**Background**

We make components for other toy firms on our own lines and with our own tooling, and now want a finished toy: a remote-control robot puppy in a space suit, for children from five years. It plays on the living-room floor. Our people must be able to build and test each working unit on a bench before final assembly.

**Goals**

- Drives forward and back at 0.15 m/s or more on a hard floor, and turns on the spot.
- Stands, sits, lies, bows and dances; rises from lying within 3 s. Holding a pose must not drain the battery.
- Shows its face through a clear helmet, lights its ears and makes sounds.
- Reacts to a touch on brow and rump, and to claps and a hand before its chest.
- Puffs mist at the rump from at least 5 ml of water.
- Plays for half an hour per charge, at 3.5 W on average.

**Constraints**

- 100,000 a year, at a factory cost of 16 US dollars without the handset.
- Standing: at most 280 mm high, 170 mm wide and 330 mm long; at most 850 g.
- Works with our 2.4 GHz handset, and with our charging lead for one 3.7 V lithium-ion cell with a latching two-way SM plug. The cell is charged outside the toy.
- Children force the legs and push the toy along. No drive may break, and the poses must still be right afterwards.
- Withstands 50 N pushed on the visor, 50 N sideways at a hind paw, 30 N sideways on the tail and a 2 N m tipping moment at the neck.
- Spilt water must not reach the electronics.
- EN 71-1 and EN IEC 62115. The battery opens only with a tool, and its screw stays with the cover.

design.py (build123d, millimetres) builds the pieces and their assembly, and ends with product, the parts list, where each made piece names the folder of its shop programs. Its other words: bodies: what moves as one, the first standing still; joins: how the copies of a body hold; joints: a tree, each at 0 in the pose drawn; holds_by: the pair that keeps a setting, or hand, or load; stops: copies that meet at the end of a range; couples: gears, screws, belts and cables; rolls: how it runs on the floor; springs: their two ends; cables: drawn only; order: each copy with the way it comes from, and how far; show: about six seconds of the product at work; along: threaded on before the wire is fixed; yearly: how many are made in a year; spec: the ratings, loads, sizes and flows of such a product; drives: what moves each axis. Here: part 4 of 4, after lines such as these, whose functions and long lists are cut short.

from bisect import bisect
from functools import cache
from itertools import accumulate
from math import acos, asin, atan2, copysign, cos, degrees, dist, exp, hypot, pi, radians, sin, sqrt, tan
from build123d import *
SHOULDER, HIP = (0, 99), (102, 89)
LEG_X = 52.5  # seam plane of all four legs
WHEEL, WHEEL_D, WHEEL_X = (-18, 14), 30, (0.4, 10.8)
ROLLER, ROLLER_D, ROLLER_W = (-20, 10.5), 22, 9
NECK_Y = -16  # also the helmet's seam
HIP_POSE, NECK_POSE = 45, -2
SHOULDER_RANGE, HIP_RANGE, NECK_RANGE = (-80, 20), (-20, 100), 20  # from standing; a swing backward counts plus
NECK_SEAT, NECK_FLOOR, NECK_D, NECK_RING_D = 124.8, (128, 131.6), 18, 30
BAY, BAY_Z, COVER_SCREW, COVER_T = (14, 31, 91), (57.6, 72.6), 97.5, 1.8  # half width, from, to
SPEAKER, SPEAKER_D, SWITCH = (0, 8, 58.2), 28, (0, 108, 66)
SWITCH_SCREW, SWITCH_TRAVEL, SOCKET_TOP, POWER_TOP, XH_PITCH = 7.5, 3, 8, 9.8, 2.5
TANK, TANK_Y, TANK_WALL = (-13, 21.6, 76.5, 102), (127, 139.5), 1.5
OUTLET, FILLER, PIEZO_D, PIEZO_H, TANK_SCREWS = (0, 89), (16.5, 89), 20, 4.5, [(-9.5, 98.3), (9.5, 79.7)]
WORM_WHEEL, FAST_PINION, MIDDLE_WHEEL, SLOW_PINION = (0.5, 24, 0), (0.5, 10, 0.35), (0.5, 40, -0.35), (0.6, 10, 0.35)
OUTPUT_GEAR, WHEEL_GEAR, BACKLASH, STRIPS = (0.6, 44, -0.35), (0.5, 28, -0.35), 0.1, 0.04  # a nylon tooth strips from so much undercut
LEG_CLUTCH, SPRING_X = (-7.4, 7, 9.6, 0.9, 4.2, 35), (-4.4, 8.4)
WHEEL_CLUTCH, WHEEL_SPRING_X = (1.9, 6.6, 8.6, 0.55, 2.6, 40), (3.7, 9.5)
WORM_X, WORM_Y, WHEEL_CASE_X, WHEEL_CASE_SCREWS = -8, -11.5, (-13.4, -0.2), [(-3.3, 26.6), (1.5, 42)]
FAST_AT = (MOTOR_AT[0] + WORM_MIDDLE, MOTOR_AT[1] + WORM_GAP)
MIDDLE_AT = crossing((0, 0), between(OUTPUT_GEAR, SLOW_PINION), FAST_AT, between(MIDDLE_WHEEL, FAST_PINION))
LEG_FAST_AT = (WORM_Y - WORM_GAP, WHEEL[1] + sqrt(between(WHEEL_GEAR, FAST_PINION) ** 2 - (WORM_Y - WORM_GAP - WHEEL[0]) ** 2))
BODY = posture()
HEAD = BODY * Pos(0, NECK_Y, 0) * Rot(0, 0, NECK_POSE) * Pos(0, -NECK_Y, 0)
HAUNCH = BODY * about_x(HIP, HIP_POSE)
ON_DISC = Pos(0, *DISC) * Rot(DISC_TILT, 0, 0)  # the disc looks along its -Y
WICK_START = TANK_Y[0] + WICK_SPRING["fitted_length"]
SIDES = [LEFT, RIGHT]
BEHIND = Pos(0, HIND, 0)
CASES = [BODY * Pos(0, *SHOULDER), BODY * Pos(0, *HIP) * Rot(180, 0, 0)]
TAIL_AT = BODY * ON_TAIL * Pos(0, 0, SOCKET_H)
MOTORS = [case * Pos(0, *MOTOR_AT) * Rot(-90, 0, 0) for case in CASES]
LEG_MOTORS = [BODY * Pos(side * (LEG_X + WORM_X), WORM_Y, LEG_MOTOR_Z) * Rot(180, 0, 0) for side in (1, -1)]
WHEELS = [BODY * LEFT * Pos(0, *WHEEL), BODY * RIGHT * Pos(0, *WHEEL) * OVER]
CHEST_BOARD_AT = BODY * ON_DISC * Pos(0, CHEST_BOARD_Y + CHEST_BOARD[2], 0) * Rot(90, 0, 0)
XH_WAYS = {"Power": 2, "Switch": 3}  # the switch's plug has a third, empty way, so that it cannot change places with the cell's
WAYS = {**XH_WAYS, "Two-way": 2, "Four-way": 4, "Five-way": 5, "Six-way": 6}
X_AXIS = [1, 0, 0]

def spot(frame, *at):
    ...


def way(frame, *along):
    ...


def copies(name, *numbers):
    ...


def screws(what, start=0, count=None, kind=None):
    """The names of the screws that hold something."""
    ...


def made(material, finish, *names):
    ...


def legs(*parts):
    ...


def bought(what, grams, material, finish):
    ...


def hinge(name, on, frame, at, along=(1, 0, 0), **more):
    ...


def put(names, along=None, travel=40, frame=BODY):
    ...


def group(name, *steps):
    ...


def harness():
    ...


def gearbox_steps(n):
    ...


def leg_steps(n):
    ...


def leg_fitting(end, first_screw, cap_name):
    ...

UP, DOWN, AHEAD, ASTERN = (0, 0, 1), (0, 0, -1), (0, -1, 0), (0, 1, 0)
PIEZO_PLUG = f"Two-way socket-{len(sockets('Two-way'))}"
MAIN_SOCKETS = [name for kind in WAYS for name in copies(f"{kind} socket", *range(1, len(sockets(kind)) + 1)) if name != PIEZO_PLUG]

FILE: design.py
ORDER = [
    *gearbox_steps(1), *gearbox_steps(2), *leg_steps(1), *leg_steps(2),
    group("face", put("Face-1"), put(["Eye-1", "Eye-2", "Nose-1"], AHEAD, 15, HEAD)),
    group("head", put("Helmet front-1"), *(put(names, ASTERN, 80, HEAD) for names in (
        "Touch electrode-1", "Visor-1", "@face", screws("face"), ["Left ear insert-1", "Right ear insert-1"], copies("Ear board", 1, 2), "Neck post-1", "Helmet back-1", screws("helmet"))),
        *(put(names, (3 - 2 * n, 0, 0), 30, HEAD) for n, side in ((1, "Left"), (2, "Right")) for names in (f"{side} pod-1", screws("pods", 2 * n - 2, 2), f"Pod cap-{n}"))),
    group("tail", put("Tail left-1"), *(put(names, (-1, 0, 0), 30) for names in ("Tail right-1", screws("tail", kind="Long screw"), "Tail plug-1"))),
    group("back", put("Torso upper-1"), put("Tail socket-1", UP, 30, TAIL_AT), put("@tail", UP, 30, TAIL_AT), put("Tail washer-1", DOWN, 50, TAIL_AT), put(screws("tail", kind="Hub screw"), DOWN, 50, TAIL_AT),
          put("Collar-1", UP), put("@head", UP), *(put(names, DOWN, 50) for names in ("Neck washer-1", "Neck retainer-1", screws("neck"), "Cable sleeve-1", "Touch electrode-2"))),
    group("mist unit", put("Tank-1"), put("Wick-1", AHEAD), put("Wick feeder-1", AHEAD), put("Wick spring-1", AHEAD), put("Tank lid-1", AHEAD),
          *(put(names, ASTERN, 25) for names in (["Piezo seal-1", "Piezo disc-1"], "Mist nozzle-1", screws("nozzle")))),
    group("chest sensor", put("Chest disc-1"), put("Chest board-1", DOWN, 20, CHEST_BOARD_AT), put(screws("chest board"), DOWN, 20, CHEST_BOARD_AT)),
    group("main board", put("Main board-1"), put(MAIN_SOCKETS, UP, 15)),
    group("mist board", put("Mist board-1"), put(PIEZO_PLUG, UP, 15)),
    put("Torso lower-1"),
    *(put(names, UP, 70) for names in ("Cover insert-1", "Speaker-1", ["Power switch-1", "Switch knob-1"], screws("switch"), "@gearbox 1", screws("feet", 0, 2), "@main board", screws("main board"),
                                           "@gearbox 2", screws("feet", 2, 2), "@mist board", screws("mist board"), "@mist unit")),
    # Every lead comes with its plug on. The wheel leads lie in the hubs' slits as the front gearbox goes in; the front legs go on while the torso is open.
    put("@chest sensor", UP, 50, BODY * ON_DISC), *leg_fitting("front", 0, "Shoulder cap"), put("@back", UP, 70), put(screws("torso"), DOWN, 50), put("Filler plug-1", ASTERN, 20),
    *leg_fitting("hind", 2, "Hip cap"), put(["Cell-1", "Cell plug-1", "Retaining washer-1"], DOWN, 30),
    {"put": ["Battery cover-1"], "turn": {"at": spot(BODY, 0, BAY[1] - 1.4, BAY_Z[0]), "axis": X_AXIS, "angle": -12}, "path": [way(BODY, 0, 5, -1), way(BODY, 0, 0, -25)]},
    put("Cover screw-1", DOWN, 20)]

POSTURE_MOTOR, WHEEL_MOTOR = "brushed DC motor, 130 size, knurled shaft, 3.7 V 1.4 W, 11000 rpm", "brushed DC motor, 030 size, knurled shaft, 3.7 V 0.8 W, 12000 rpm"
SENSOR, SLIDE_SWITCH, ATOMISER = "endless potentiometer 13 mm, 7 mm D bore, 10k", "slide switch, single pole, fixing holes 15 mm apart, 6 V 3 A", "piezo mist disc 16 mm, 110 kHz 1.5 W, in its silicone seal"
WHITE, SILVER, BLACK, ORANGE, NATURAL = "#f2f2f0 plastic", "#b9bbbe paint", "#17171a plastic", "#f5a31a plastic", "#ece8dc plastic"
ENDS = [(1, "front", "shoulders", "front legs"), (2, "rear", "hips", "hind legs")]
HANDS = [(1, "left"), (2, "right")]


def output_parts(n):
    return [f"{name}-{n}" for name in ("Output gear", "Clutch dog", "Clutch spring", "Spring collar", "Cross shaft", "Angle sensor rotor")] + copies("Leg hub", 2 * n - 1, 2 * n)


def on_both(*names):
    return [copy for name in names for copy in copies(name, 1, 2)]


product = {
    "name": "Remote-control robot puppy",
    "yearly": 100000,
    "pieces": {
        **made("ABS", WHITE, "Torso lower", "Torso upper", "Battery cover", "Tail socket", "Helmet front", "Helmet back", "Neck post", "Neck retainer", "Tank", "Tank lid", "Mist nozzle",
               "Gearbox left", "Gearbox right", *legs("forearm", "shin", "hind paw")),
        **made("ABS", SILVER, "Left pod", "Right pod", *legs("shoulder", "thigh", "front paw")),
        **made("ABS", BLACK, "Tail left", "Tail right", "Tail plug", "Nose", "Pod cap", "Shoulder cap", "Hip cap", "Wheel rim"),
        **made("ABS", ORANGE, "Collar", "Leg bar"),
        **made("ABS", "#1746b4 plastic", "Chest disc"),
        **made("ABS", "#a57d5f paint", "Face"),
        **made("ABS", "#101c4e plastic", "Eye"),
        **made("PC", "clear", "Visor"),
        **made("PC", ORANGE, "Left ear insert", "Right ear insert"),
        **made("acetal (POM)", NATURAL, "Posture worm", "Wheel worm", "Wheel gear", "Clutch dog", "Spring collar", "Wheel dog", "Wheel collar", "Leg hub", "Roller", *legs("wheel case")),
        **made("PA6", NATURAL, "Worm wheel", "Output gear"),
        **made("TPE", "#2b2b2d rubber", "Tyre"),
        **made("silicone", "white rubber", "Filler plug"),

        **made("foam", "black foam", "Neck washer"),
        **made("felt", "white felt", "Wick feeder"),
        **made("spring steel", "steel", "Clutch spring", "Wheel spring"),
        **made("stainless steel 304", "stainless steel", "Wick spring", "Middle gear"),
        **made("phosphor bronze", "bronze", "Bronze pin"),
        **made("steel C45", "zinc steel", "Cross shaft"),
        **made("cold-heading steel C10C", "zinc steel", "Wheel axle"),
        **made("copper", "copper", "Touch electrode"),
        **made("FR4", "green", "Main board", "Mist board", "Ear board"),
        **made("FR4", "black", "Chest board"),
        "Posture motor": bought(POSTURE_MOTOR, 16, "steel", "zinc steel"), "Posture motor shaft": bought(POSTURE_MOTOR, 0.9, "steel", "steel"),
        "Wheel motor": bought(WHEEL_MOTOR, 10, "steel", "zinc steel"), "Wheel motor shaft": bought(WHEEL_MOTOR, 0.4, "steel", "steel"),
        **{f"{drive} capacitor": bought(f"ceramic capacitor 100 nF 50 V X7R, radial, {form} leads", 0.1, "ceramic", "#d9a21b plastic") for drive, form in (("Posture", "spread"), ("Wheel", "offset"))},
        "Angle sensor": bought(SENSOR, 0.8, "PBT", "black plastic"), "Angle sensor rotor": bought(SENSOR, 0.2, "PBT", "white plastic"),
        "Power switch": bought(SLIDE_SWITCH, 1, "steel", "zinc steel"), "Switch knob": bought(SLIDE_SWITCH, 0.2, "PA6", "black plastic"),
        "Piezo disc": bought(ATOMISER, 0.6, "stainless steel", "stainless steel"), "Piezo seal": bought(ATOMISER, 1.1, "silicone", "white rubber"),
        "Cable sleeve": bought("PVC cable sleeve 5.3 x 0.5", 0.2, "PVC", "black plastic"),
        "Wick": bought("fibre wick 5 mm", 0.1, "felt", "white felt"),
        "Speaker": bought("speaker 28 mm, 8 ohm 0.5 W", 5, "steel", "black plastic"),
        "Cell": bought("lithium-ion cell 14500, 3.7 V 500 mAh, with protection board and thermistor", 19, "steel", "#7a5aa8 plastic"),
        # Each plug is drawn as one piece with its mate
        "Cell plug": bought("JST SM plug and receptacle, 2 ways, 3 A", 1.2, "PA6", "black plastic"),
        **{f"{kind} socket": bought(f"JST XH header and plug, {ways} ways, 3 A", 0.2 * ways, "PA6", "white plastic") for kind, ways in XH_WAYS.items()},
        **{f"{kind} socket": bought(f"JST PH header and plug, {ways} ways, 2 A", 0.1 * ways, "PA6", "white plastic") for kind, ways in WAYS.items() if kind not in XH_WAYS},
        "Cover screw": {"bought": "ISO7045 M2.5x8"}, "Cover insert": {"bought": "INSERT M2.5x4"}, "Retaining washer": bought("push-on retaining washer for M2.5, nylon", 0.01, "PA6", "white plastic"),
        "Tail washer": {"bought": "ISO7089 M2.5"},
        "Gear pin": {"bought": "ISO2338 2x22"}, "Short pin": {"bought": "ISO2338 2x12"}, "Roller pin": {"bought": "ISO2338 2x20"},
        "Short screw": {"bought": "TAPPING 2.3x6"}, "Long screw": {"bought": "TAPPING 2.3x8"}, "Hub screw": {"bought": "TAPPING 2.6x10"}},
    "bodies": {
        "torso": ["Torso lower-1", "Torso upper-1"],
        "head": ["Helmet front-1", "Helmet back-1", "Visor-1", "Face-1", "Nose-1", "Left ear insert-1", "Right ear insert-1", "Left pod-1", "Right pod-1", "Neck post-1", "Neck retainer-1", "Neck washer-1", "Cable sleeve-1",
                 "Touch electrode-1", *on_both("Eye", "Ear board", "Pod cap"), *(name for what in ("face", "helmet", "pods", "neck") for name in screws(what))],
        # An output gear turns against its legs, and a rim against its axle, only while the clutch slips; each is listed with them
        "front legs": [*output_parts(1), *(name + "-1" for name in legs("shoulder", "forearm", "front paw", "wheel case")), *on_both("Leg bar", "Shoulder cap", "Wheel motor", "Wheel capacitor", "Short pin"),
                       *screws("wheel cases"), *screws("shanks", 0, 6), *screws("hubs", 0, 2)],
        "hind legs": [*output_parts(2), *(name + "-1" for name in legs("thigh", "shin", "hind paw")), *copies("Leg bar", 3, 4), *on_both("Hip cap", "Roller pin"), *screws("shanks", 6, 6), *screws("hubs", 2, 2)],
        **{f"{end} {body}": [f"{name}-{n}" for name in names] for n, end, *_ in ENDS
           for body, names in (("middle gear", ["Middle gear"]), ("worm wheel", ["Worm wheel"]), ("rotor", ["Posture motor shaft", "Posture worm"]))},
        **{f"{hand} {body}": [f"{name}-{n + more}" for name in names] for n, hand in HANDS for body, names, more in (
            ("wheel", ["Wheel axle", "Wheel gear", "Wheel dog", "Wheel rim", "Tyre", "Wheel spring", "Wheel collar"], 0), ("worm wheel", ["Worm wheel"], 2), ("rotor", ["Wheel motor shaft", "Wheel worm"], 0), ("roller", ["Roller"], 0))},
        "knob": ["Switch knob-1"]},
    "joins": [
        *([name, "Face-1", "glue"] for name in ("Eye-1", "Eye-2", "Nose-1")), ["Tail plug-1", "Tail right-1", "glue"], ["Tail socket-1", "Torso upper-1", "glue"], ["Wick feeder-1", "Wick-1", "press"], ["Filler plug-1", "Tank-1", "press"],
        ["Tank lid-1", "Tank-1", "weld"], ["Speaker-1", "Torso lower-1", "glue"], ["Cable sleeve-1", "Neck retainer-1", "glue"], *([name, "Main board-1", "solder"] for name in MAIN_SOCKETS),
        [PIEZO_PLUG, "Mist board-1", "solder"], ["Touch electrode-1", "Helmet front-1", "glue"], ["Touch electrode-2", "Torso upper-1", "glue"],
        ["Cover insert-1", "Torso lower-1", "press"], ["Retaining washer-1", "Cover screw-1", "press"],
        *(join for n in (1, 2) for join in ([f"Spring collar-{n}", f"Clutch dog-{n}", "weld"], *([name, f"Cross shaft-{n}", "press"] for name in (f"Clutch dog-{n}", *copies("Leg hub", 2 * n - 1, 2 * n))))),
        *(join for n, hand in HANDS for side in [hand.title()] for join in (
            [f"Pod cap-{n}", f"{side} pod-1", "snap"], [f"Shoulder cap-{n}", f"{side} shoulder outer-1", "snap"], [f"Hip cap-{n}", f"{side} thigh outer-1", "snap"],
            [f"Leg bar-{n}", f"{side} forearm outer-1", "glue"], [f"Leg bar-{n + 2}", f"{side} shin outer-1", "glue"],
            [f"Posture worm-{n}", f"Posture motor shaft-{n}", "press"], [f"Wheel worm-{n}", f"Wheel motor shaft-{n}", "press"],
            *([f"{drive} capacitor-{n}", f"{drive} motor-{n}", "solder"] for drive in ("Posture", "Wheel")),
            *([f"Wheel {name}-{n}", f"Wheel axle-{n}", "press"] for name in ("gear", "dog", "collar")), [f"Tyre-{n}", f"Wheel rim-{n}", "press"]))],
    "joints": [
        hinge("shoulders", "torso", BODY, (0, *SHOULDER), moves="front legs", range=list(SHOULDER_RANGE)),
        hinge("hips", "torso", BODY, (0, *HIP), moves="hind legs", range=[angle - HIP_POSE for angle in HIP_RANGE]),
        hinge("neck", "torso", BODY, (0, NECK_Y, NECK_SEAT), UP, moves="head", range=[-NECK_RANGE - NECK_POSE, NECK_RANGE - NECK_POSE], holds_by=["Neck washer-1", "Torso upper-1"]),
        *(joint for n, end, *_ in ENDS for joint in (
            hinge(f"{end} middle gear", "torso", CASES[n - 1], (0, *MIDDLE_AT)), hinge(f"{end} worm wheel", "torso", CASES[n - 1], (0, *FAST_AT)), hinge(f"{end} rotor", "torso", MOTORS[n - 1], (0, 0, 0), UP))),
        *(joint for n, hand in HANDS for joint in (
            hinge(f"{hand} wheel", "front legs", BODY, ((3 - 2 * n) * (LEG_X + sum(WHEEL_X) / 2), *WHEEL)), hinge(f"{hand} worm wheel", "front legs", BODY, ((3 - 2 * n) * (LEG_X + WORM_X), *LEG_FAST_AT)),
            hinge(f"{hand} rotor", "front legs", LEG_MOTORS[n - 1], (0, 0, 0), UP), hinge(f"{hand} roller", "hind legs", HAUNCH * BEHIND * SIDES[n - 1], (0, *ROLLER)))),
        {"name": "power", "type": "slide", "on": "torso", "moves": "knob", "at": spot(BODY, *SWITCH), "axis": X_AXIS, "range": [-SWITCH_TRAVEL, 0], "holds_by": ["Switch knob-1", "Power switch-1"]}],
    "stops": [{"joint": "neck", "at": side * NECK_RANGE - NECK_POSE, "between": ["Neck retainer-1", "Torso upper-1"]} for side in (-1, 1)]
    + [{"joint": "power", "at": at, "between": ["Switch knob-1", "Power switch-1"]} for at in (-SWITCH_TRAVEL, 0)],
    "couples": [
        *(couple for n, end, joint, _ in ENDS for couple in (
            {"follows": f"{end} middle gear", "drive": joint, "ratio": -OUTPUT_GEAR[1] / SLOW_PINION[1], "between": [f"Middle gear-{n}", f"Output gear-{n}"]},
            {"follows": f"{end} worm wheel", "drive": f"{end} middle gear", "ratio": -MIDDLE_WHEEL[1] / FAST_PINION[1], "between": [f"Worm wheel-{n}", f"Middle gear-{n}"]},
            {"follows": f"{end} rotor", "drive": f"{end} worm wheel", "ratio": -WORM_WHEEL[1], "between": [f"Posture worm-{n}", f"Worm wheel-{n}"]})),
        *(couple for n, hand in HANDS for couple in (
            {"follows": f"{hand} worm wheel", "drive": f"{hand} wheel", "ratio": -WHEEL_GEAR[1] / FAST_PINION[1], "between": [f"Worm wheel-{n + 2}", f"Wheel gear-{n}"]},
            {"follows": f"{hand} rotor", "drive": f"{hand} worm wheel", "ratio": WORM_WHEEL[1], "between": [f"Wheel worm-{n}", f"Worm wheel-{n + 2}"]}))],
    # Legs: the motor (2.47 ohm) gives 3.3 mN m an ampere, which 422:1 at 39% makes 0.54 N m. Behind bridge, shunt and supply (0.72 ohm) it stalls at 1.16 A and 0.62 N m;
    # with both lifting on a cell at 3.3 V, at 0.51. It gives 0.4 N m at 0.75 A, and 120 degrees a second at 0.14. Rising from the belly takes 0.33.
    # Wheels: the motor (3.7 ohm) gives 2.6 mN m an ampere, which 67:1 at 42% makes 0.073 N m; it stalls at 0.84 A and 0.06 N m, and gives 800 degrees a second, or 0.21 m/s, at 0.015.
    # Rolling takes under 0.01.
    "drives": [*({"joint": joint, "by": [f"Posture motor-{n}", f"Posture motor shaft-{n}"], "rated": 0.4, "peak": 0.62, "speed": 120} for n, _, joint, _ in ENDS),
               *({"joint": f"{hand} wheel", "by": [f"Wheel motor-{n}", f"Wheel motor shaft-{n}"], "rated": 0.04, "peak": 0.06, "speed": 800} for n, hand in HANDS)],
    "rolls": {"along": [0, -1, 0], "wheels": [[f"{hand} wheel", f"Tyre-{n}"] for n, hand in HANDS]},
    "springs": [*({"copy": f"Clutch spring-{n}", "from": [body, spot(CASES[n - 1], SPRING_X[0], 0, 0)], "to": [body, spot(CASES[n - 1], SPRING_X[1], 0, 0)]} for n, _, _, body in ENDS),
                *({"copy": f"Wheel spring-{n}", "from": [f"{hand} wheel", spot(WHEELS[n - 1], WHEEL_SPRING_X[0], 0, 0)], "to": [f"{hand} wheel", spot(WHEELS[n - 1], WHEEL_SPRING_X[1], 0, 0)]} for n, hand in HANDS),
                {"copy": "Wick spring-1", "from": ["torso", spot(BODY, 0, TANK_Y[0], OUTLET[1])], "to": ["torso", spot(BODY, 0, WICK_START, OUTLET[1])]}],
    # Rails. VBAT, 3.0 to 4.2 V: cell, SM plug, J1, resettable fuse (holds 2 A, trips at 3.5), slide switch on pins 1 and 3 of J10 (it cuts every drive); plugs and switch 3 A, 24 AWG.
    #        It gives 0.7 A rolling, 1.25 A rising and 0.55 A more with mist; 0.95 A on average. The controller ramps each start and holds the sum of the shunts under 2.5 A.
    #        +3V0, 150 mA: the main board's regulator, for the controller, sound memory, radio and sensors.
    # Posture motors, 1.3 A stalled on a full cell: the two bridges of U3 (MX1508) over shunt R2, pins 1 and 2 of J5 and J7, 26 AWG; their potentiometers on pins 3 to 5 go to the ADC.
    # Wheel motors, 0.95 A stalled on a full cell: the two bridges of U4 (MX1508) over shunt R3, J3 and J4, 30 AWG through the shoulder hubs. No brakes: the worms hold.
    # Each motor has 100 nF across its tags.
    # A drive is switched off after 0.5 s if its potentiometer stands still under current, or if the wheels draw over 0.7 A.
    # Ear lamps and brow electrode: J8, through the neck. Rump electrode: J12. Each electrode has a touch chip, U8 and U9.
    # Infrared lamps, receiver and microphone: J6. Speaker: amplifier U5, J2.
    # Piezo disc, 0.55 A from VBAT: J9, the mist board's transistor and tapped coil, and its socket J5; the shunt's signal comes back through J9.
    "cables": harness(),
    "order": ORDER,
    "show": [{"light": True, "seconds": 0.5}, {"move": {"roll": 150}, "seconds": 1.2}, {"move": {"shoulders": -70, "hips": 22}, "seconds": 1.2}, {"move": {"neck": 20}, "seconds": 0.5},
             {"move": {"neck": -16}, "seconds": 0.7}, {"move": {"shoulders": 0, "hips": 0, "neck": 0}, "seconds": 1.2}, {"move": {"roll": 0}, "seconds": 1.2}],
    "spec": {"grams": 650, "volts": 3.7, "watts": 3.5, "run_hours": 0.5,
             "loads": [{"joint": "neck", "newton_metres": 2}, {"on": "Visor-1", "newtons": 50, "way": way(HEAD, *ASTERN)}, {"on": "Tail left-1", "newtons": 30, "way": [-1, 0, 0]},
                       {"on": "Left hind paw outer-1", "newtons": 50, "way": [-1, 0, 0]}]}}
